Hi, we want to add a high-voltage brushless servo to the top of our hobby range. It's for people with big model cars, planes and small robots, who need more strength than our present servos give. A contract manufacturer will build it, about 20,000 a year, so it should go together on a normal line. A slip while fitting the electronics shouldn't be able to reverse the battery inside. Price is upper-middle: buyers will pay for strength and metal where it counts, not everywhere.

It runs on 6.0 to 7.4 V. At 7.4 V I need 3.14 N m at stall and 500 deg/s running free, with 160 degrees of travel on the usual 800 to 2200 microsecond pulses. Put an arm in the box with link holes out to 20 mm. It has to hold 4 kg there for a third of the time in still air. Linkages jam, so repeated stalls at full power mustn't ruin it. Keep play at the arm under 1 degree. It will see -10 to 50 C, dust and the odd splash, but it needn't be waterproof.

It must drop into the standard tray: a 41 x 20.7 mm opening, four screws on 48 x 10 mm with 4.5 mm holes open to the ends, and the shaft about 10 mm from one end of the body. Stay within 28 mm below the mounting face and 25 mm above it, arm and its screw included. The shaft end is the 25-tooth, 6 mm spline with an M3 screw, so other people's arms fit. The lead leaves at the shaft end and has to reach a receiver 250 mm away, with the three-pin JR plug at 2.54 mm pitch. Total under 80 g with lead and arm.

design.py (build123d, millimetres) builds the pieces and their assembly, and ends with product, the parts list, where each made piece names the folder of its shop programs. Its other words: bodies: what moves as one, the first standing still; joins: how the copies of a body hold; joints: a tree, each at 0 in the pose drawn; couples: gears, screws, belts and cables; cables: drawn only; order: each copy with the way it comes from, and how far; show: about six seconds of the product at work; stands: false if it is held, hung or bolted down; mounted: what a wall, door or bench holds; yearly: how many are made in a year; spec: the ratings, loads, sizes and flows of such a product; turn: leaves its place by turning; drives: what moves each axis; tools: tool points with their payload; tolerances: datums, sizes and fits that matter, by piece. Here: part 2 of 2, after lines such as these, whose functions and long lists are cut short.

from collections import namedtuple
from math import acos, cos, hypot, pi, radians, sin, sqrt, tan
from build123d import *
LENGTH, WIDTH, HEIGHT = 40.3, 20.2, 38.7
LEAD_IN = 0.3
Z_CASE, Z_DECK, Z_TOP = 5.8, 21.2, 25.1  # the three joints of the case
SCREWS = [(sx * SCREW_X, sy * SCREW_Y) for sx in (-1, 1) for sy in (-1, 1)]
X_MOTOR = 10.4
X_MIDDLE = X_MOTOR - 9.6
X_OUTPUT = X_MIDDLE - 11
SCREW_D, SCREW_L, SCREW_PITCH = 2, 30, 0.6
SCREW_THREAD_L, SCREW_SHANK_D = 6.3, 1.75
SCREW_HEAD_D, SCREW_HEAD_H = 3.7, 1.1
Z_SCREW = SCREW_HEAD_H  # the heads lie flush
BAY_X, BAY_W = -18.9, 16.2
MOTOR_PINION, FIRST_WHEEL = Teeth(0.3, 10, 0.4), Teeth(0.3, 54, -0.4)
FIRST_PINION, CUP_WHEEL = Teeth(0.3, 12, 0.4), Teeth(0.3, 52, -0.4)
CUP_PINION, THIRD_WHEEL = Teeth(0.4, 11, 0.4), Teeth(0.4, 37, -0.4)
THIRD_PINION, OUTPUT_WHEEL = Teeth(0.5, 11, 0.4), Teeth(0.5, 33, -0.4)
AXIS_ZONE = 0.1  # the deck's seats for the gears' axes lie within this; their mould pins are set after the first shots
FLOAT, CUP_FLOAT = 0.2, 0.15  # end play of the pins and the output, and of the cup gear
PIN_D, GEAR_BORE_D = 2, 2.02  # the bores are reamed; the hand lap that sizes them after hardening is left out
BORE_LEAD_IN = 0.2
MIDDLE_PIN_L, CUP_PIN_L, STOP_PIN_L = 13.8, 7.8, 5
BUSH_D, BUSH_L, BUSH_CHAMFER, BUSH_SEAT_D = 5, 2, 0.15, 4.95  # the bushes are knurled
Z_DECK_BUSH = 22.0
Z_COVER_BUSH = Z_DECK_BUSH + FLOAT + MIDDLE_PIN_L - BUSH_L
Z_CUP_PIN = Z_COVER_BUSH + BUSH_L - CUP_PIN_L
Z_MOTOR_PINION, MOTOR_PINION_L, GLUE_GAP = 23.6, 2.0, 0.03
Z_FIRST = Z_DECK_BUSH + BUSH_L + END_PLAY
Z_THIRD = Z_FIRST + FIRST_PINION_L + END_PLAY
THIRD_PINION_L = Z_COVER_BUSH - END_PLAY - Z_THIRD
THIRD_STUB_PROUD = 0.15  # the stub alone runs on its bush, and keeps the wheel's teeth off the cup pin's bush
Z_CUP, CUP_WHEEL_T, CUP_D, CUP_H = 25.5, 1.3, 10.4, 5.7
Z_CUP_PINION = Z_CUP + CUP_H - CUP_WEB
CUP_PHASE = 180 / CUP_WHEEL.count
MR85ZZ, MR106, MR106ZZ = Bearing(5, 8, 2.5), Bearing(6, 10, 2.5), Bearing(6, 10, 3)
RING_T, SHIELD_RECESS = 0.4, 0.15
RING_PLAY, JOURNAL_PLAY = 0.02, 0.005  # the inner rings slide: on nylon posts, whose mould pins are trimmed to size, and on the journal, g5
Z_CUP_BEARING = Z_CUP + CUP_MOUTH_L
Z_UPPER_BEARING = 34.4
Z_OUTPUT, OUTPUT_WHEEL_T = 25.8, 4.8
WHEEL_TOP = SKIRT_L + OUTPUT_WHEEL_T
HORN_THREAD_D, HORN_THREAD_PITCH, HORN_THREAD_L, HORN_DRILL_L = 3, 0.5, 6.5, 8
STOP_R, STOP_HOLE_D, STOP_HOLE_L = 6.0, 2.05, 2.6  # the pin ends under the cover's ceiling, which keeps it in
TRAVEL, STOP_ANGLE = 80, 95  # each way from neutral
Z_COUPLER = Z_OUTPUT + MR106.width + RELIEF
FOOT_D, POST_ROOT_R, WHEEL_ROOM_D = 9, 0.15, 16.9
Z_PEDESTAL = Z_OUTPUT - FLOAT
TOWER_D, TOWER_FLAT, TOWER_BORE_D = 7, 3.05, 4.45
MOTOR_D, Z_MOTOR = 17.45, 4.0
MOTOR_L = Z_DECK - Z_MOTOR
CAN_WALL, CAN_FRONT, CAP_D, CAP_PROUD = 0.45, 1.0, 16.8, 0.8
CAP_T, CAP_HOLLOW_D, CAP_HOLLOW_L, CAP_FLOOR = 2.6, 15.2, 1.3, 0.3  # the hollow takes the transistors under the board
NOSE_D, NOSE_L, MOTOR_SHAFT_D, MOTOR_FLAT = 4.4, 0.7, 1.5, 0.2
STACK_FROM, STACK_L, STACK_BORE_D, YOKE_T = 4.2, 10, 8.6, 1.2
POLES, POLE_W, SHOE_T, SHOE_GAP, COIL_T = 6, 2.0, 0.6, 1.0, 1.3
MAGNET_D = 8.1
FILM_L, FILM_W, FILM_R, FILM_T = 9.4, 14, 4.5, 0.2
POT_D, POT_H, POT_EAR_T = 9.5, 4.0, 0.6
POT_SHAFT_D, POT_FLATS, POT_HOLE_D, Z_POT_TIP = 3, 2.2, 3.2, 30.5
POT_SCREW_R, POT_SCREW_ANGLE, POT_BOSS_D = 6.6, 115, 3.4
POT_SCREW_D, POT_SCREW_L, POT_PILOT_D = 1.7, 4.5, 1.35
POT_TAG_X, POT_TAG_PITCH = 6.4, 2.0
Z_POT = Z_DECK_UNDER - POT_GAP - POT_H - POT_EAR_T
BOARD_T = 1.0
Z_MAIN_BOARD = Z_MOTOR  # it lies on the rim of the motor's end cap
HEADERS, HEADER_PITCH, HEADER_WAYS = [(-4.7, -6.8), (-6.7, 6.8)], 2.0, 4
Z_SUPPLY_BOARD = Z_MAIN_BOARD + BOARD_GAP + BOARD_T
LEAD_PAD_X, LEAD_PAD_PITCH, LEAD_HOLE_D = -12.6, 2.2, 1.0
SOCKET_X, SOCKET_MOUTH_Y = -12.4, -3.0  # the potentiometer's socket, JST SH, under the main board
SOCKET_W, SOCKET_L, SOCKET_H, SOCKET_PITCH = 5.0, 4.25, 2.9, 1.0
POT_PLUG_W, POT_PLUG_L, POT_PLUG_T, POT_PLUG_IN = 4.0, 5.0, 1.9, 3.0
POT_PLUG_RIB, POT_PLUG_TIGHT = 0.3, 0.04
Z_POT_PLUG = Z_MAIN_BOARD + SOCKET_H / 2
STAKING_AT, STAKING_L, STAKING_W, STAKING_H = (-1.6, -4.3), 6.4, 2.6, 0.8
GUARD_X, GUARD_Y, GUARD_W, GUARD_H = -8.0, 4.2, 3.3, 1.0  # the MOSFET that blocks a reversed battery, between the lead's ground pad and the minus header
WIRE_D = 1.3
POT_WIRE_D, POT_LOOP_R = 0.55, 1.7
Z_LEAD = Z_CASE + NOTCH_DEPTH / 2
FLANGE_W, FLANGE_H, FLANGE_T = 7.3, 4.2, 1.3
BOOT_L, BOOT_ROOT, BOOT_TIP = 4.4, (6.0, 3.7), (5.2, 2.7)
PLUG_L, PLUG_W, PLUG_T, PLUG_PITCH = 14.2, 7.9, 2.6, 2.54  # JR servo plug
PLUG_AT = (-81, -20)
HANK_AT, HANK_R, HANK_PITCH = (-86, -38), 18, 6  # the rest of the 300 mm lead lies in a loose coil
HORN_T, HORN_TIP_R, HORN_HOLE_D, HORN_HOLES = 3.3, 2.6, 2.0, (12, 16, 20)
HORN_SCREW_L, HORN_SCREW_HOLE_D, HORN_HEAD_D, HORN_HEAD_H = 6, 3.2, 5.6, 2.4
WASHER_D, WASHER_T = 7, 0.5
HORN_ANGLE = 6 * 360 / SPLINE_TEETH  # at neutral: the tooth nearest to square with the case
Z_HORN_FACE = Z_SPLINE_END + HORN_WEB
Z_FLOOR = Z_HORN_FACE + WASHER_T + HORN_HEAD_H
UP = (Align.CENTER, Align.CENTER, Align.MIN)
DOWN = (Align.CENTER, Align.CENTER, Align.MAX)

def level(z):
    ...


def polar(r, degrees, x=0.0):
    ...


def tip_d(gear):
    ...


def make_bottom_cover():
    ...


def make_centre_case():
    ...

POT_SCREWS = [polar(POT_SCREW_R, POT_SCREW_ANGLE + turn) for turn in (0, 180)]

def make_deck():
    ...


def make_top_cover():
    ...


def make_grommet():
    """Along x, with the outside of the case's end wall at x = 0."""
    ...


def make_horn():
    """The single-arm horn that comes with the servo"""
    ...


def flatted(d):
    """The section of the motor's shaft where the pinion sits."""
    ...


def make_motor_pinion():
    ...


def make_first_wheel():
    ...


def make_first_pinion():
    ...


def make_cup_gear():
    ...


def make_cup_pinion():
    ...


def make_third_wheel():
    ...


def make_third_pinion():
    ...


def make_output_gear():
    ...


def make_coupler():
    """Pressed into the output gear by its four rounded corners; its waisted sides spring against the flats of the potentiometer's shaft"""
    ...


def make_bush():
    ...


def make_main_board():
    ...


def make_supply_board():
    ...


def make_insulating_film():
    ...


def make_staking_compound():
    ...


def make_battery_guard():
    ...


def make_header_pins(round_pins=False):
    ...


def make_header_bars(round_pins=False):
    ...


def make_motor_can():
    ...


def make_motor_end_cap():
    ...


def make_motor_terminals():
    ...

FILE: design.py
def make_motor_stator():
    with BuildPart() as stator:
        with BuildSketch(level(STACK_FROM)):
            Circle(MOTOR_D / 2 - CAN_WALL)
            Circle(MOTOR_D / 2 - CAN_WALL - YOKE_T, mode=Mode.SUBTRACT)
            Circle(STACK_BORE_D / 2 + SHOE_T)
            Circle(STACK_BORE_D / 2, mode=Mode.SUBTRACT)
            with PolarLocations(STACK_BORE_D / 2, POLES, 180 / POLES):
                Rectangle(3 * SHOE_T, SHOE_GAP, mode=Mode.SUBTRACT)
            with PolarLocations(STACK_BORE_D / 2 + SHOE_T / 2, POLES):
                Rectangle(MOTOR_D / 2 - CAN_WALL - STACK_BORE_D / 2 - YOKE_T, POLE_W, align=(Align.MIN, Align.CENTER))
        extrude(amount=STACK_L)
    return stator.part


def make_motor_winding():
    inner, outer = STACK_BORE_D / 2 + SHOE_T, MOTOR_D / 2 - CAN_WALL - YOKE_T - 0.4
    with BuildPart() as coils:
        for k in range(POLES):
            with BuildSketch(Plane(origin=(*polar(inner, k * 360 / POLES), STACK_FROM + STACK_L / 2), x_dir=(0, 0, 1), z_dir=(*polar(1, k * 360 / POLES), 0))):
                RectangleRounded(STACK_L + 2 * COIL_T, POLE_W + 2 * COIL_T, COIL_T)
                Rectangle(STACK_L, POLE_W, mode=Mode.SUBTRACT)
            extrude(amount=outer - inner)
    return coils.part


def make_motor_rotor():
    tail = CAP_HOLLOW_L + CAP_FLOOR + 0.05
    with BuildPart() as rotor:
        with Locations((0, 0, tail)):
            Cylinder(MOTOR_SHAFT_D / 2, Z_MOTOR_PINION - Z_MOTOR - tail, align=UP)
        with BuildSketch(level(Z_MOTOR_PINION - Z_MOTOR)):
            add(flatted(MOTOR_SHAFT_D))
        extrude(amount=MOTOR_PINION_L)
        with Locations((0, 0, STACK_FROM - 0.5)):
            Cylinder(MAGNET_D / 2, STACK_L + 1, align=UP)
            Cylinder(NOSE_D / 4 + 0.3, MOTOR_L - CAN_FRONT - STACK_FROM + 0.45, align=UP)  # thrust collar
    return rotor.part


def make_potentiometer():
    with BuildPart() as pot:
        with BuildSketch():  # two ears
            SlotCenterToCenter(2 * POT_SCREW_R, POT_BOSS_D, rotation=POT_SCREW_ANGLE)
            with Locations(*POT_SCREWS):
                Circle(POT_SCREW_D / 2 + 0.1, mode=Mode.SUBTRACT)
        extrude(amount=POT_EAR_T)
        Cylinder(POT_D / 2, POT_EAR_T + POT_H, align=UP)
        with Locations((0, 0, POT_EAR_T + POT_H)):
            Hole(POT_SHAFT_D / 2 + 0.02, POT_H - 1)
        with Locations(*[(POT_TAG_X, k * POT_TAG_PITCH, POT_EAR_T) for k in (-1, 0, 1)]):  # solder tags
            Box(2.6, 0.9, 0.3, align=(Align.MAX, Align.CENTER, Align.CENTER))
    return pot.part


def make_potentiometer_shaft():
    with BuildPart() as shaft:
        with Locations((0, 0, POT_EAR_T + 1)):
            Cylinder(POT_SHAFT_D / 2, Z_POT_TIP - Z_POT - POT_EAR_T - 1, align=UP)
        chamfer(shaft.edges().group_by(Axis.Z)[-1], LEAD_IN)
        with Locations(*[(0, side * (POT_FLATS + POT_SHAFT_D) / 2, Z_PEDESTAL + MR106.width - Z_POT) for side in (-1, 1)]):
            Box(2 * POT_SHAFT_D, POT_SHAFT_D, POT_H, align=UP, mode=Mode.SUBTRACT)
    return shaft.part


def pot_plug_section(tight=0):
    """Across y, about the contacts; two ribs key it."""
    with BuildSketch(Plane.XZ) as section:
        Rectangle(POT_PLUG_W + tight, POT_PLUG_T + tight)
        with Locations(*[(side * (POT_PLUG_W + POT_PLUG_RIB) / 2, POT_PLUG_T / 4) for side in (-1, 1)]):
            Rectangle(POT_PLUG_RIB, POT_PLUG_T / 2)
    return section.sketch


def make_potentiometer_socket():
    """Its mouth is at y = 0 and faces +y."""
    with BuildPart() as socket:
        Box(SOCKET_W, SOCKET_L, SOCKET_H, align=(Align.CENTER, Align.MAX, Align.CENTER))
        extrude(pot_plug_section(), amount=POT_PLUG_IN, dir=(0, -1, 0), mode=Mode.SUBTRACT)
    return socket.part


def make_potentiometer_plug():
    with BuildPart() as plug:
        extrude(pot_plug_section(POT_PLUG_TIGHT), amount=POT_PLUG_IN, dir=(0, -1, 0))
        Box(POT_PLUG_W, POT_PLUG_L - POT_PLUG_IN, SOCKET_H - 0.2, align=(Align.CENTER, Align.MIN, Align.CENTER))
        with Locations(*[(k * SOCKET_PITCH, POT_PLUG_L - POT_PLUG_IN) for k in (-1, 0, 1)]):  # crimp contacts
            Box(0.7, 2, 1, mode=Mode.SUBTRACT)
    return plug.part


def inner_ring(bearing):
    with BuildPart() as ring:
        Cylinder(bearing.bore / 2 + RING_T, bearing.width, align=UP)
        Hole(bearing.bore / 2)
        chamfer(ring.edges().filter_by(GeomType.CIRCLE).group_by(SortBy.RADIUS)[0], POST_ROOT_R)
    return ring.part


def outer_ring(bearing):
    # The balls, the cage and any shields are drawn as one with this ring
    with BuildPart() as ring:
        Cylinder(bearing.outside / 2, bearing.width, align=UP)
        chamfer(ring.edges().filter_by(GeomType.CIRCLE), 0.1)
        with Locations((0, 0, 0), (0, 0, bearing.width - SHIELD_RECESS)):
            Cylinder(bearing.outside / 2 - RING_T, SHIELD_RECESS, align=UP, mode=Mode.SUBTRACT)
        Hole(bearing.bore / 2 + RING_T + 0.02)
    return ring.part


def dowel(length):
    with BuildPart() as pin:
        Cylinder(PIN_D / 2, length, align=UP)
        chamfer(pin.edges().filter_by(GeomType.CIRCLE), BORE_LEAD_IN)
    return pin.part


def make_horn_washer():
    # A wave washer, drawn pressed flat
    with BuildPart() as washer:
        Cylinder(WASHER_D / 2, WASHER_T, align=UP)
        Hole(HORN_SCREW_HOLE_D / 2)
    return washer.part


def pan_screw(d, length, head_d, head_h, shank_d=None, thread_l=None):
    """Cross-recessed; the head bears on z = 0 and the shank points to -z."""
    with BuildPart() as screw:
        Cylinder(head_d / 2, head_h, align=UP)
        fillet(screw.edges().group_by(Axis.Z)[-1], 0.55 * head_h)
        for plane in (Plane.XZ, Plane.YZ):
            with BuildSketch(plane):
                with Locations((0, head_h)):
                    Trapezoid(0.58 * head_d, 0.75 * head_h, 50, rotation=180, align=(Align.CENTER, Align.MIN))
            extrude(amount=0.06 * head_d, both=True, mode=Mode.SUBTRACT)
        Cylinder((shank_d or d) / 2, length, align=DOWN)
        if thread_l:
            with Locations((0, 0, -length)):
                Cylinder(d / 2, thread_l, align=UP)
        chamfer(screw.edges().group_by(Axis.Z)[0].sort_by(SortBy.RADIUS)[-1], 0.15 * d)
    return screw.part


def make_plug():
    """The wires enter at x = 0; two bevelled edges key it."""
    with BuildPart() as plug:
        Box(PLUG_L, PLUG_W, PLUG_T, align=(Align.MIN, Align.CENTER, Align.MIN))
        chamfer(plug.edges().filter_by(Axis.X).group_by(Axis.Z)[-1], 0.5)
        for y in (-PLUG_PITCH, 0, PLUG_PITCH):
            with Locations((0, y, PLUG_T / 2)):  # crimp contacts
                Box(3, 1.7, 1.7, mode=Mode.SUBTRACT)
            with Locations((PLUG_L, y, PLUG_T / 2)):
                Box(8, 0.9, 0.9, mode=Mode.SUBTRACT)
            with Locations((0.45 * PLUG_L, y, PLUG_T)):  # latch windows
                Box(3, 1.4, 0.8, mode=Mode.SUBTRACT)
    return plug.part


# ================================================================ Assembly

OVER = Rot(180, 0, 0)


def at(x, z, y=0.0):
    """The place of a piece whose own z points toward the spline."""
    return Pos(x, -y, Z_FLOOR - z) * OVER


def point(x, z, y=0.0):
    return [x, -y, Z_FLOOR - z]


if __name__ == "__main__":
    bush = make_bush()
    plus_header, minus_header = [at(0, Z_SUPPLY_BOARD - BOARD_T) * OVER * Pos(x, y) for x, y in HEADERS]
    case_screw = pan_screw(SCREW_D, SCREW_L, SCREW_HEAD_D, SCREW_HEAD_H, SCREW_SHANK_D, SCREW_THREAD_L)
    pot_screw = pan_screw(POT_SCREW_D, POT_SCREW_L, 3.2, 1.4)
    motor, pinion_turn, z_third_top = at(X_MOTOR, Z_MOTOR), Rot(0, 0, 180 / MOTOR_PINION.count), Z_THIRD + THIRD_PINION_L
    assembly = Compound(children=[
        at(0, Z_CASE) * make_centre_case(),  # Centre case-1
        at(0, Z_DECK) * make_deck(),  # Deck-1
        at(0, Z_TOP) * make_top_cover(),  # Top cover-1
        at(0, 0) * make_bottom_cover(),  # Bottom cover-1
        *[at(x, Z_SCREW, y) * OVER * case_screw for x, y in SCREWS],  # Case screw
        at(-LENGTH / 2, Z_LEAD) * make_grommet(),  # Grommet-1
        motor * make_motor_can(),  # Motor can-1
        motor * make_motor_end_cap(),  # Motor end cap-1
        motor * make_motor_terminals(),  # Motor terminals-1
        motor * make_motor_stator(),  # Motor stator-1
        motor * make_motor_winding(),  # Motor winding-1
        motor * pinion_turn * make_motor_rotor(),  # Motor rotor-1
        at(X_MOTOR, Z_MOTOR_PINION) * pinion_turn * make_motor_pinion(),  # Motor pinion-1
        at(X_MIDDLE, Z_FIRST) * make_first_wheel(),  # First wheel-1
        at(X_MIDDLE, Z_FIRST) * make_first_pinion(),  # First pinion-1
        at(X_MOTOR, Z_CUP) * Rot(0, 0, CUP_PHASE) * make_cup_gear(),  # Cup gear-1
        at(X_MOTOR, Z_CUP_PINION) * make_cup_pinion(),  # Cup pinion-1
        at(X_MIDDLE, z_third_top - THIRD_STUB_PROUD) * OVER * make_third_wheel(),  # Third wheel-1
        at(X_MIDDLE, z_third_top) * OVER * make_third_pinion(),  # Third pinion-1
        at(X_OUTPUT, Z_OUTPUT) * make_output_gear(),  # Output gear-1
        at(X_OUTPUT, Z_COUPLER) * make_coupler(),  # Coupler-1
        at(X_MIDDLE, Z_DECK_BUSH) * bush,  # Bush-1
        at(X_MIDDLE, Z_COVER_BUSH + BUSH_L) * OVER * bush,  # Bush-2
        at(X_MOTOR, Z_COVER_BUSH + BUSH_L) * OVER * bush,  # Bush-3
        at(X_MIDDLE, Z_DECK_BUSH + FLOAT) * dowel(MIDDLE_PIN_L),  # Middle pin-1
        at(X_MOTOR, Z_CUP_PIN) * dowel(CUP_PIN_L),  # Cup pin-1
        at(X_OUTPUT - STOP_R, Z_OUTPUT + WHEEL_TOP - STOP_HOLE_L) * dowel(STOP_PIN_L),  # Stop pin-1
        at(X_OUTPUT, Z_UPPER_BEARING) * inner_ring(MR106ZZ),  # Upper bearing inner ring-1
        at(X_OUTPUT, Z_UPPER_BEARING) * outer_ring(MR106ZZ),  # Upper bearing outer ring-1
        at(X_OUTPUT, Z_OUTPUT) * inner_ring(MR106),  # Lower bearing inner ring-1
        at(X_OUTPUT, Z_OUTPUT) * outer_ring(MR106),  # Lower bearing outer ring-1
        at(X_MOTOR, Z_CUP_BEARING) * inner_ring(MR85ZZ),  # Small bearing inner ring-1
        at(X_MOTOR, Z_CUP_BEARING) * outer_ring(MR85ZZ),  # Small bearing outer ring-1
        at(X_OUTPUT, Z_POT) * make_potentiometer(),  # Potentiometer-1
        at(X_OUTPUT, Z_POT) * make_potentiometer_shaft(),  # Potentiometer shaft-1
        *[at(X_OUTPUT + x, Z_POT, y) * OVER * pot_screw for x, y in POT_SCREWS],  # Potentiometer screw
        at(X_MOTOR, Z_MOTOR + CAP_HOLLOW_L - FILM_T) * make_insulating_film(),  # Insulating film-1
        at(0, Z_MAIN_BOARD) * OVER * make_main_board(),  # Main board-1
        at(0, Z_MAIN_BOARD - BOARD_T) * OVER * Pos(*STAKING_AT) * make_staking_compound(),  # Staking compound-1
        at(SOCKET_X, Z_POT_PLUG, -SOCKET_MOUTH_Y) * make_potentiometer_socket(),  # Potentiometer socket-1
        at(SOCKET_X, Z_POT_PLUG, -SOCKET_MOUTH_Y) * make_potentiometer_plug(),  # Potentiometer plug-1
        at(0, Z_SUPPLY_BOARD) * OVER * make_supply_board(),  # Supply board-1
        at(GUARD_X, Z_SUPPLY_BOARD, -GUARD_Y) * make_battery_guard(),  # Battery guard-1
        plus_header * make_header_bars(),  # Header bars-1
        plus_header * make_header_pins(),  # Header pins-1
        minus_header * make_header_bars(round_pins=True),  # Round header bars-1
        minus_header * make_header_pins(round_pins=True),  # Round header pins-1
        at(X_OUTPUT, Z_HORN_FACE) * Rot(0, 0, -HORN_ANGLE) * make_horn(),  # Horn-1
        at(X_OUTPUT, Z_HORN_FACE) * make_horn_washer(),  # Horn washer-1
        at(X_OUTPUT, Z_HORN_FACE + WASHER_T) * pan_screw(HORN_THREAD_D, HORN_SCREW_L, HORN_HEAD_D, HORN_HEAD_H),  # Horn screw-1
        Pos(*PLUG_AT) * make_plug(),  # Plug-1
    ])


# ================================================================ Product

STAGES = [THIRD_PINION.count / OUTPUT_WHEEL.count, CUP_PINION.count / THIRD_WHEEL.count, FIRST_PINION.count / CUP_WHEEL.count, MOTOR_PINION.count / FIRST_WHEEL.count]
TO_SPLINE, TO_BASE = [0, 0, -1], [0, 0, 1]
NYLON, PLAIN_NYLON, ACETAL, GEAR_STEEL = "PA6-GF30", "PA6", "acetal (POM)", "case-hardening steel 16MnCr5"
MOTOR = "brushless motor 17.5 x 17, 7.4 V 7.4 A, 2750 rpm/V, Hall sensors, flatted shaft 1.5"
POTENTIOMETER = "servo potentiometer 5k linear, 220 deg, flatted shaft 3"
HEADER = "stacking pin header 1x4, 2 mm pitch, 8 mm between boards"
ROUND_HEADER = "stacking pin header 1x4, 2 mm pitch, turned round pins 0.45, 3 A a pin, 8 mm between boards"
UPPER_BEARING, LOWER_BEARING, SMALL_BEARING = "ball bearing MR106ZZ 6 x 10 x 3", "ball bearing MR106 6 x 10 x 2.5", "ball bearing MR85ZZ 5 x 8 x 2.5"

# The lead's middle wire, from the grommet to the plug: x, y, z and the heading in plan
Z_WIRE = Z_FLOOR - Z_LEAD
LEAD_WAY = [(-33, 2.5, Z_WIRE + 0.5, 158), (-45, 6.5, Z_WIRE - 0.5, 175), (-55, 3.4, 36, 210), (-63, -4, 30, 245), (-66, -20, 19.5, 268),
            *[(HANK_AT[0] + polar(HANK_R, turn)[0], HANK_AT[1] + polar(HANK_R, turn)[1], PLUG_T / 2 + HANK_PITCH * (630 + turn) / 360, turn - 90) for turn in range(0, -631, -90)]]


def lead_wire(k, finish):
    """One of the lead's three wires, from its pad on the supply board to its contact in the plug."""
    way = [[[LEAD_PAD_X, k * LEAD_PAD_PITCH, Z_FLOOR - Z_SUPPLY_BOARD + BOARD_T], [0, 0, 1]],
           [[BAY_X + FLANGE_T, k * WIRE_D, Z_WIRE], [-1, 0, 0]],
           [[-LENGTH / 2 - FLANGE_T - BOOT_L, k * WIRE_D, Z_WIRE], [-1, 0, 0]]]
    for (x, y, z, heading), before, after in zip(LEAD_WAY, LEAD_WAY[:1] + LEAD_WAY, LEAD_WAY[1:] + LEAD_WAY[-1:]):
        aside = polar(k * WIRE_D, heading - 90)
        climb = (after[2] - before[2]) / hypot(after[0] - before[0], after[1] - before[1])
        way.append([[x + aside[0], y + aside[1], z], [*polar(1, heading), climb]])
    way.append([[PLUG_AT[0] + 1.5, PLUG_AT[1] - k * PLUG_PITCH, PLUG_T / 2], [1, 0, 0]])
    return {"d": WIRE_D, "finish": finish, "through": [["case", *stop] for stop in way]}


def pot_wire(k, finish):
    """From a tag of the potentiometer, round over it and up past the supply board to its plug. The slack lets it be plugged in with the boards 12 mm above the bay."""
    r, x_tag, y_tag, z_tag = POT_LOOP_R, X_OUTPUT + POT_TAG_X, -k * POT_TAG_PITCH, Z_POT + POT_EAR_T
    x_plug, y_plug, z_run = SOCKET_X - k * SOCKET_PITCH, POT_PLUG_L - POT_PLUG_IN - SOCKET_MOUTH_Y, z_tag - 2 * r
    way = [(x_tag, z_tag, y_tag, [1, 0, 0]), (x_tag + r, z_tag, y_tag, [1, 0, 0]), (x_tag + 2 * r, z_tag - r, y_tag, TO_BASE), (x_tag + r, z_run, y_tag, [-1, 0, 0]),
           (x_plug + 2 * r, z_run, y_tag, [-1, 0, 0]), (x_plug, z_run, y_tag + 2 * r, [0, -1, 0]), (x_plug, z_run - r, y_plug + r + 0.2, TO_BASE),
           (x_plug, Z_POT_PLUG + r, y_plug + r + 0.2, TO_BASE), (x_plug, Z_POT_PLUG, y_plug + 0.2, [0, 1, 0]), (x_plug, Z_POT_PLUG, y_plug - 1, [0, 1, 0])]
    return {"d": POT_WIRE_D, "finish": finish, "through": [["case", point(x, z, y), heading] for x, z, y, heading in way]}


def put(*copies, way=TO_SPLINE, travel=20):
    return {"put": list(copies), "from": way, "travel": travel}


MOTOR_PARTS = ["Motor can-1", "Motor end cap-1", "Motor terminals-1", "Motor stator-1", "Motor winding-1", "Motor rotor-1"]

product = {
    "name": "High-voltage brushless digital servo",
    "yearly": 20000,
    "pieces": {
        "Centre case": {"folder": "centre_case", "material": "aluminium 6063-T6", "finish": "#e07a12 anodised aluminium"},
        "Deck": {"folder": "deck", "material": NYLON, "finish": "black plastic"},
        "Top cover": {"folder": "top_cover", "material": NYLON, "finish": "black plastic"},
        "Bottom cover": {"folder": "bottom_cover", "material": PLAIN_NYLON, "finish": "black plastic"},
        "Grommet": {"folder": "grommet", "material": "rubber NBR", "finish": "black rubber"},
        "Horn": {"folder": "horn", "material": NYLON, "finish": "black plastic"},
        "Motor pinion": {"folder": "motor_pinion", "material": GEAR_STEEL, "finish": "steel"},
        "First wheel": {"folder": "first_wheel", "material": GEAR_STEEL, "finish": "steel"},
        "First pinion": {"folder": "first_pinion", "material": GEAR_STEEL, "finish": "steel"},
        "Cup gear": {"folder": "cup_gear", "material": GEAR_STEEL, "finish": "steel"},
        "Cup pinion": {"folder": "cup_pinion", "material": GEAR_STEEL, "finish": "steel"},
        "Third wheel": {"folder": "third_wheel", "material": GEAR_STEEL, "finish": "steel"},
        "Third pinion": {"folder": "third_pinion", "material": GEAR_STEEL, "finish": "steel"},
        "Output gear": {"folder": "output_gear", "material": GEAR_STEEL, "finish": "steel"},
        "Coupler": {"folder": "coupler", "material": ACETAL, "finish": "white plastic"},
        "Bush": {"folder": "bush", "material": "brass C360", "finish": "brass"},
        "Main board": {"folder": "main_board", "material": "FR4", "finish": "#0f8f5a plastic"},
        "Supply board": {"folder": "supply_board", "material": "FR4", "finish": "#0f8f5a plastic"},
        "Insulating film": {"folder": "insulating_film", "material": "PET", "finish": "black plastic"},
        "Case screw": {"bought": "thread-forming pan-head screw 2 x 30, 6 threaded", "material": "steel", "finish": "blackened steel",
                       "threads": [{"male": True, "d": SCREW_D, "pitch": -SCREW_PITCH, "from": [0, 0, SCREW_THREAD_L - SCREW_L], "to": [0, 0, -SCREW_L]}]},
        "Potentiometer screw": {"bought": "TAPPING 1.7x4.5"},
        "Horn screw": {"bought": "ISO7045 M3x6", "finish": "blackened steel"},
        "Horn washer": {"bought": "DIN137 M3"},
        "Middle pin": {"bought": "needle roller 2 x 13.8, DIN 5402-3", "material": "bearing steel 100Cr6, 60 HRC", "finish": "ground steel"},
        "Cup pin": {"bought": "needle roller 2 x 7.8, DIN 5402-3", "material": "bearing steel 100Cr6, 60 HRC", "finish": "ground steel"},
        "Stop pin": {"bought": "hardened dowel pin 2 m6 x 5, steel", "material": "hardened steel, 60 HRC", "finish": "ground steel"},
        "Upper bearing inner ring": {"bought": UPPER_BEARING, "material": "bearing steel", "finish": "steel", "grams": 0.2},
        "Upper bearing outer ring": {"bought": UPPER_BEARING, "material": "bearing steel", "finish": "steel", "grams": 0.5},
        "Lower bearing inner ring": {"bought": LOWER_BEARING, "material": "bearing steel", "finish": "steel", "grams": 0.16},
        "Lower bearing outer ring": {"bought": LOWER_BEARING, "material": "bearing steel", "finish": "steel", "grams": 0.4},
        "Small bearing inner ring": {"bought": SMALL_BEARING, "material": "bearing steel", "finish": "steel", "grams": 0.12},
        "Small bearing outer ring": {"bought": SMALL_BEARING, "material": "bearing steel", "finish": "steel", "grams": 0.25},
        "Motor can": {"bought": MOTOR, "material": "steel", "finish": "nickel", "grams": 4.8},
        "Motor end cap": {"bought": MOTOR, "material": "PBT-GF30", "finish": "black plastic", "grams": 0.7},
        "Motor terminals": {"bought": MOTOR, "material": "brass", "finish": "tin", "grams": 0.1},
        "Motor stator": {"bought": MOTOR, "material": "electrical steel", "finish": "steel", "grams": 7.6},
        "Motor winding": {"bought": MOTOR, "material": "copper", "finish": "copper", "grams": 3.2},
        "Motor rotor": {"bought": MOTOR, "material": "steel and neodymium magnet", "finish": "nickel", "grams": 4.6},
        "Potentiometer": {"bought": POTENTIOMETER, "material": "PBT-GF30", "finish": "dark grey plastic", "grams": 0.7},
        "Potentiometer shaft": {"bought": POTENTIOMETER, "material": "brass", "finish": "brass", "grams": 0.6},
        "Potentiometer socket": {"bought": "JST SH side-entry socket SM03B-SRSS-TB, 3 contacts, 1 mm pitch", "material": "PA6", "finish": "white plastic", "grams": 0.07},
        "Potentiometer plug": {"bought": "JST SH plug SHR-03V-S, 3 contacts, 1 mm pitch", "material": "PA6", "finish": "white plastic", "grams": 0.04},
        "Header bars": {"bought": HEADER, "material": "PBT-GF30", "finish": "black plastic", "grams": 0.08},
        "Header pins": {"bought": HEADER, "material": "brass, gold flash", "finish": "gold", "grams": 0.1},
        "Round header bars": {"bought": ROUND_HEADER, "material": "PBT-GF30", "finish": "black plastic", "grams": 0.08},
        "Round header pins": {"bought": ROUND_HEADER, "material": "brass, gold flash", "finish": "gold", "grams": 0.06},
        "Staking compound": {"bought": "black epoxy staking compound", "material": "epoxy resin", "finish": "black plastic", "grams": 0.02},
        "Battery guard": {"bought": "N-channel MOSFET 30 V, 5 milliohms at 4.5 V, 3.3 x 3.3 x 1", "material": "epoxy resin", "finish": "black plastic", "grams": 0.03},
        "Plug": {"bought": "JR servo plug, 3 contacts, 2.54 mm pitch", "material": "PA6", "finish": "black plastic", "grams": 0.5},
    },
    "bodies": {
        "case": ["Centre case-1"],
        "output": ["Output gear-1", "Coupler-1", "Stop pin-1", "Upper bearing inner ring-1", "Lower bearing outer ring-1", "Potentiometer shaft-1", "Horn-1", "Horn washer-1", "Horn screw-1"],
        "third gear": ["Third wheel-1", "Third pinion-1"],
        "cup gear": ["Cup gear-1", "Cup pinion-1", "Small bearing outer ring-1"],
        "first gear": ["First wheel-1", "First pinion-1"],
        "rotor": ["Motor rotor-1", "Motor pinion-1"],
    },
    "joins": [  # the motor's pinion drives by its flat; the retaining compound only takes up the play
        ["Motor can-1", "Centre case-1", "glue"],
        ["Motor pinion-1", "Motor rotor-1", "glue"],
        ["First pinion-1", "First wheel-1", "press"],
        ["Cup pinion-1", "Cup gear-1", "press"],
        ["Third pinion-1", "Third wheel-1", "press"],
        ["Stop pin-1", "Output gear-1", "glue"],
        ["Bush-1", "Deck-1", "press"],
        ["Bush-2", "Top cover-1", "press"],
        ["Bush-3", "Top cover-1", "press"],
        ["Coupler-1", "Output gear-1", "press"],
        ["Potentiometer shaft-1", "Coupler-1", "press"],
        ["Horn-1", "Output gear-1", "press"],
        ["Upper bearing outer ring-1", "Top cover-1", "press"],
        ["Lower bearing outer ring-1", "Output gear-1", "press"],
        ["Small bearing outer ring-1", "Cup gear-1", "press"],
        ["Insulating film-1", "Motor end cap-1", "glue"],
        ["Main board-1", "Motor terminals-1", "solder"],
        ["Staking compound-1", "Main board-1", "glue"],
        ["Battery guard-1", "Supply board-1", "solder"],
        ["Potentiometer socket-1", "Main board-1", "solder"],
        ["Potentiometer plug-1", "Potentiometer socket-1", "press"],
        *[[pins, board, "solder"] for pins in ("Header pins-1", "Round header pins-1") for board in ("Main board-1", "Supply board-1")],
    ],
    "joints": [
        {"name": "output", "type": "hinge", "on": "case", "moves": "output", "at": point(X_OUTPUT, Z_UPPER_BEARING), "axis": TO_SPLINE, "range": [-TRAVEL, TRAVEL]},
        {"name": "third gear", "type": "hinge", "on": "case", "moves": "third gear", "at": point(X_MIDDLE, Z_THIRD + 1), "axis": TO_SPLINE},
        {"name": "cup gear", "type": "hinge", "on": "case", "moves": "cup gear", "at": point(X_MOTOR, Z_CUP_BEARING + 1), "axis": TO_SPLINE},
        {"name": "first gear", "type": "hinge", "on": "case", "moves": "first gear", "at": point(X_MIDDLE, Z_FIRST + 1), "axis": TO_SPLINE},
        {"name": "rotor", "type": "hinge", "on": "case", "moves": "rotor", "at": point(X_MOTOR, Z_DECK), "axis": TO_SPLINE},
    ],
    "couples": [  # 236 to 1 in all
        {"follows": "third gear", "drive": "output", "ratio": -1 / STAGES[0], "between": ["Third pinion-1", "Output gear-1"]},
        {"follows": "cup gear", "drive": "third gear", "ratio": -1 / STAGES[1], "between": ["Cup pinion-1", "Third wheel-1"]},
        {"follows": "first gear", "drive": "cup gear", "ratio": -1 / STAGES[2], "between": ["First pinion-1", "Cup gear-1"]},
        {"follows": "rotor", "drive": "first gear", "ratio": -1 / STAGES[3], "between": ["Motor pinion-1", "First wheel-1"]},
    ],
    # At 7.4 V the motor runs free at 19,750 rpm and stalls at 7.4 A with 25 mN m; each greased stage is taken to pass on 0.86, which gives 3.2 N m.
    # The rated torque takes 2 A and leaves 4 W in the servo. In still air it is held for about four minutes from cold, or a third of the time.
    # U2 reads the current from a shunt and the heat from a thermistor at the motor's end cap. It holds the current to 7.4 A, sums the winding's heat, allows a stall for 2 s from cold,
    # narrows its pulses from 70 C at the thermistor and stops them at 80 C; the controllers' firmware is left out
    "drives": [{"joint": "output", "by": ["Motor stator-1", "Motor rotor-1"], "rated": 0.8, "peak": 3.14, "speed": 500, "brake": False}],
    "tools": [{"on": "Horn-1", "at": [*polar(HORN_HOLES[-1], HORN_ANGLE, X_OUTPUT), Z_FLOOR - Z_HORN_FACE + HORN_T / 2], "payload_kg": 4}],

    # Supply rails
    #   VBAT, 6.0 to 7.4 V, 7.4 A at stall: from the receiver by the red and brown wires (22 AWG) to the supply board and its shunt, then by three pins of each header to the main board.
    #   The battery guard lies in minus, between the brown wire's pad and everything else; its gate is on the red wire's pad.
    #   +5V, 20 mA: from the main board's regulator, for both controllers, the Hall sensors, the thermistor and the potentiometer.
    # Motor: three half bridges (Q1 to Q3, switched by the drivers U4 to U6, over Q4 to Q6) on the main board; its three phase pins and five Hall pins are soldered straight into that board.
    # Potentiometer: three wires and a plug to the main board; it hangs on the same 5 V and ground as the 12-bit converter of U2, so the reading is a ratio.
    # Current: from the monitor on the supply board by the minus header to U2. Heat: thermistor R9 on the main board.
    # Command, pulses of 800 to 2200 us: orange wire to the supply board, then by the plus header to U1. There is no brake and no stop circuit.
    # The lead's three wires are joined side by side as a flat cable; here each is a cable of its own
    "cables": [
        lead_wire(-1, "#ff9a3c plastic"), lead_wire(0, "#d8102c plastic"), lead_wire(1, "#4a3028 plastic"),
        pot_wire(-1, "black plastic"), pot_wire(0, "white plastic"), pot_wire(1, "red plastic"),
    ],
    "order": [
        {"put": ["Deck-1"]},
        put("Bush-1"),
        put("Potentiometer-1", "Potentiometer shaft-1", way=TO_BASE),
        put("Potentiometer screw-1", "Potentiometer screw-2", way=TO_BASE),
        # The deck lies in a nest; the motor stands on its collar and peg, and is bonded once the case has come down over it
        {"group": "motor", "steps": [{"put": MOTOR_PARTS}, put("Motor pinion-1"), put("Insulating film-1", way=TO_BASE)]},
        put("@motor", way=TO_BASE),
        put("Centre case-1", way=TO_BASE, travel=30),
        {"group": "boards", "steps": [
            {"put": ["Main board-1"]},
            put("Potentiometer socket-1"),
            put("Header bars-1", "Header pins-1"),
            put("Round header bars-1", "Round header pins-1"),
            put("Supply board-1"),
            put("Battery guard-1"),  # it is reflowed with its board, before the two boards are joined
            put("Staking compound-1", way=TO_BASE),  # it is dispensed as a paste and cures in place
            put("Potentiometer plug-1", way=[0, -1, 0])]},  # it comes crimped on the potentiometer's wires, and goes in with the boards held above the bay
        # The lead comes with its plug crimped on, and is threaded through the grommet and soldered before the boards go in; here grommet and plug have steps of their own
        put("@boards", way=TO_BASE),
        put("Grommet-1", way=TO_BASE),
        # Teeth and pins are greased as they go in; the grease is left out
        {"group": "first gear", "steps": [{"put": ["First wheel-1"]}, put("First pinion-1")]},
        {"put": ["@first gear"], "turn": {"at": point(X_MIDDLE + tip_d(FIRST_WHEEL) / 2, Z_FIRST), "axis": [0, -1, 0], "angle": 24}, "path": [[-1.9, 0, -0.75], [0, 0, -20]]},
        put("Middle pin-1", "Cup pin-1"),
        {"group": "cup gear", "steps": [{"put": ["Cup gear-1"]}, put("Cup pinion-1"), put("Small bearing inner ring-1", "Small bearing outer ring-1", way=TO_BASE)]},
        put("@cup gear"),
        {"group": "output", "steps": [
            {"put": ["Output gear-1"]},
            put("Coupler-1", way=TO_BASE),
            put("Lower bearing inner ring-1", "Lower bearing outer ring-1", way=TO_BASE),
            put("Stop pin-1")]},
        put("@output"),
        {"group": "third gear", "steps": [{"put": ["Third wheel-1"]}, put("Third pinion-1", way=TO_BASE)]},
        put("@third gear"),
        {"group": "top cover", "steps": [
            {"put": ["Top cover-1"]},
            put("Bush-2", "Bush-3", way=TO_BASE),
            put("Upper bearing inner ring-1", "Upper bearing outer ring-1", way=TO_BASE)]},
        put("@top cover"),
        put("Bottom cover-1", way=TO_BASE),
        put(*[f"Case screw-{k}" for k in (1, 2, 3, 4)], way=TO_BASE, travel=35),
        put("Horn-1"),
        {"group": "horn screw", "steps": [{"put": ["Horn screw-1"]}, put("Horn washer-1", way=TO_BASE)]},
        put("@horn screw"),
        put("Plug-1", way=TO_BASE),
    ],
    "show": [
        {"move": {"output": TRAVEL}, "seconds": 1.2},
        {"move": {"output": -TRAVEL}, "seconds": 2},
        {"move": {"output": TRAVEL / 2}, "seconds": 1.2},
        {"move": {"output": -TRAVEL / 2}, "seconds": 0.8},
        {"move": {"output": 0}, "seconds": 0.8},
    ],
    "tolerances": {"Deck": {"features": [  # the middle pin's bush, the cup gear's bearing, the motor's nose
        {"at": [X_MIDDLE, 0, Z_DECK_BUSH + BUSH_L / 2 - Z_DECK], "d": BUSH_SEAT_D, "position": AXIS_ZONE},
        {"at": [X_MOTOR, 0, Z_CUP_BEARING + MR85ZZ.width / 2 - Z_DECK], "d": MR85ZZ.bore - RING_PLAY, "position": AXIS_ZONE},
        {"at": [X_MOTOR, 0, NOSE_L], "d": TOWER_BORE_D, "position": AXIS_ZONE}]}},
    "stands": False,
    "mounted": ["Top cover-1"],
    "spec": {"grams": 69, "volts": 7.4, "watts": 15, "loads": [{"joint": "output", "newton_metres": 3.14}]},
}
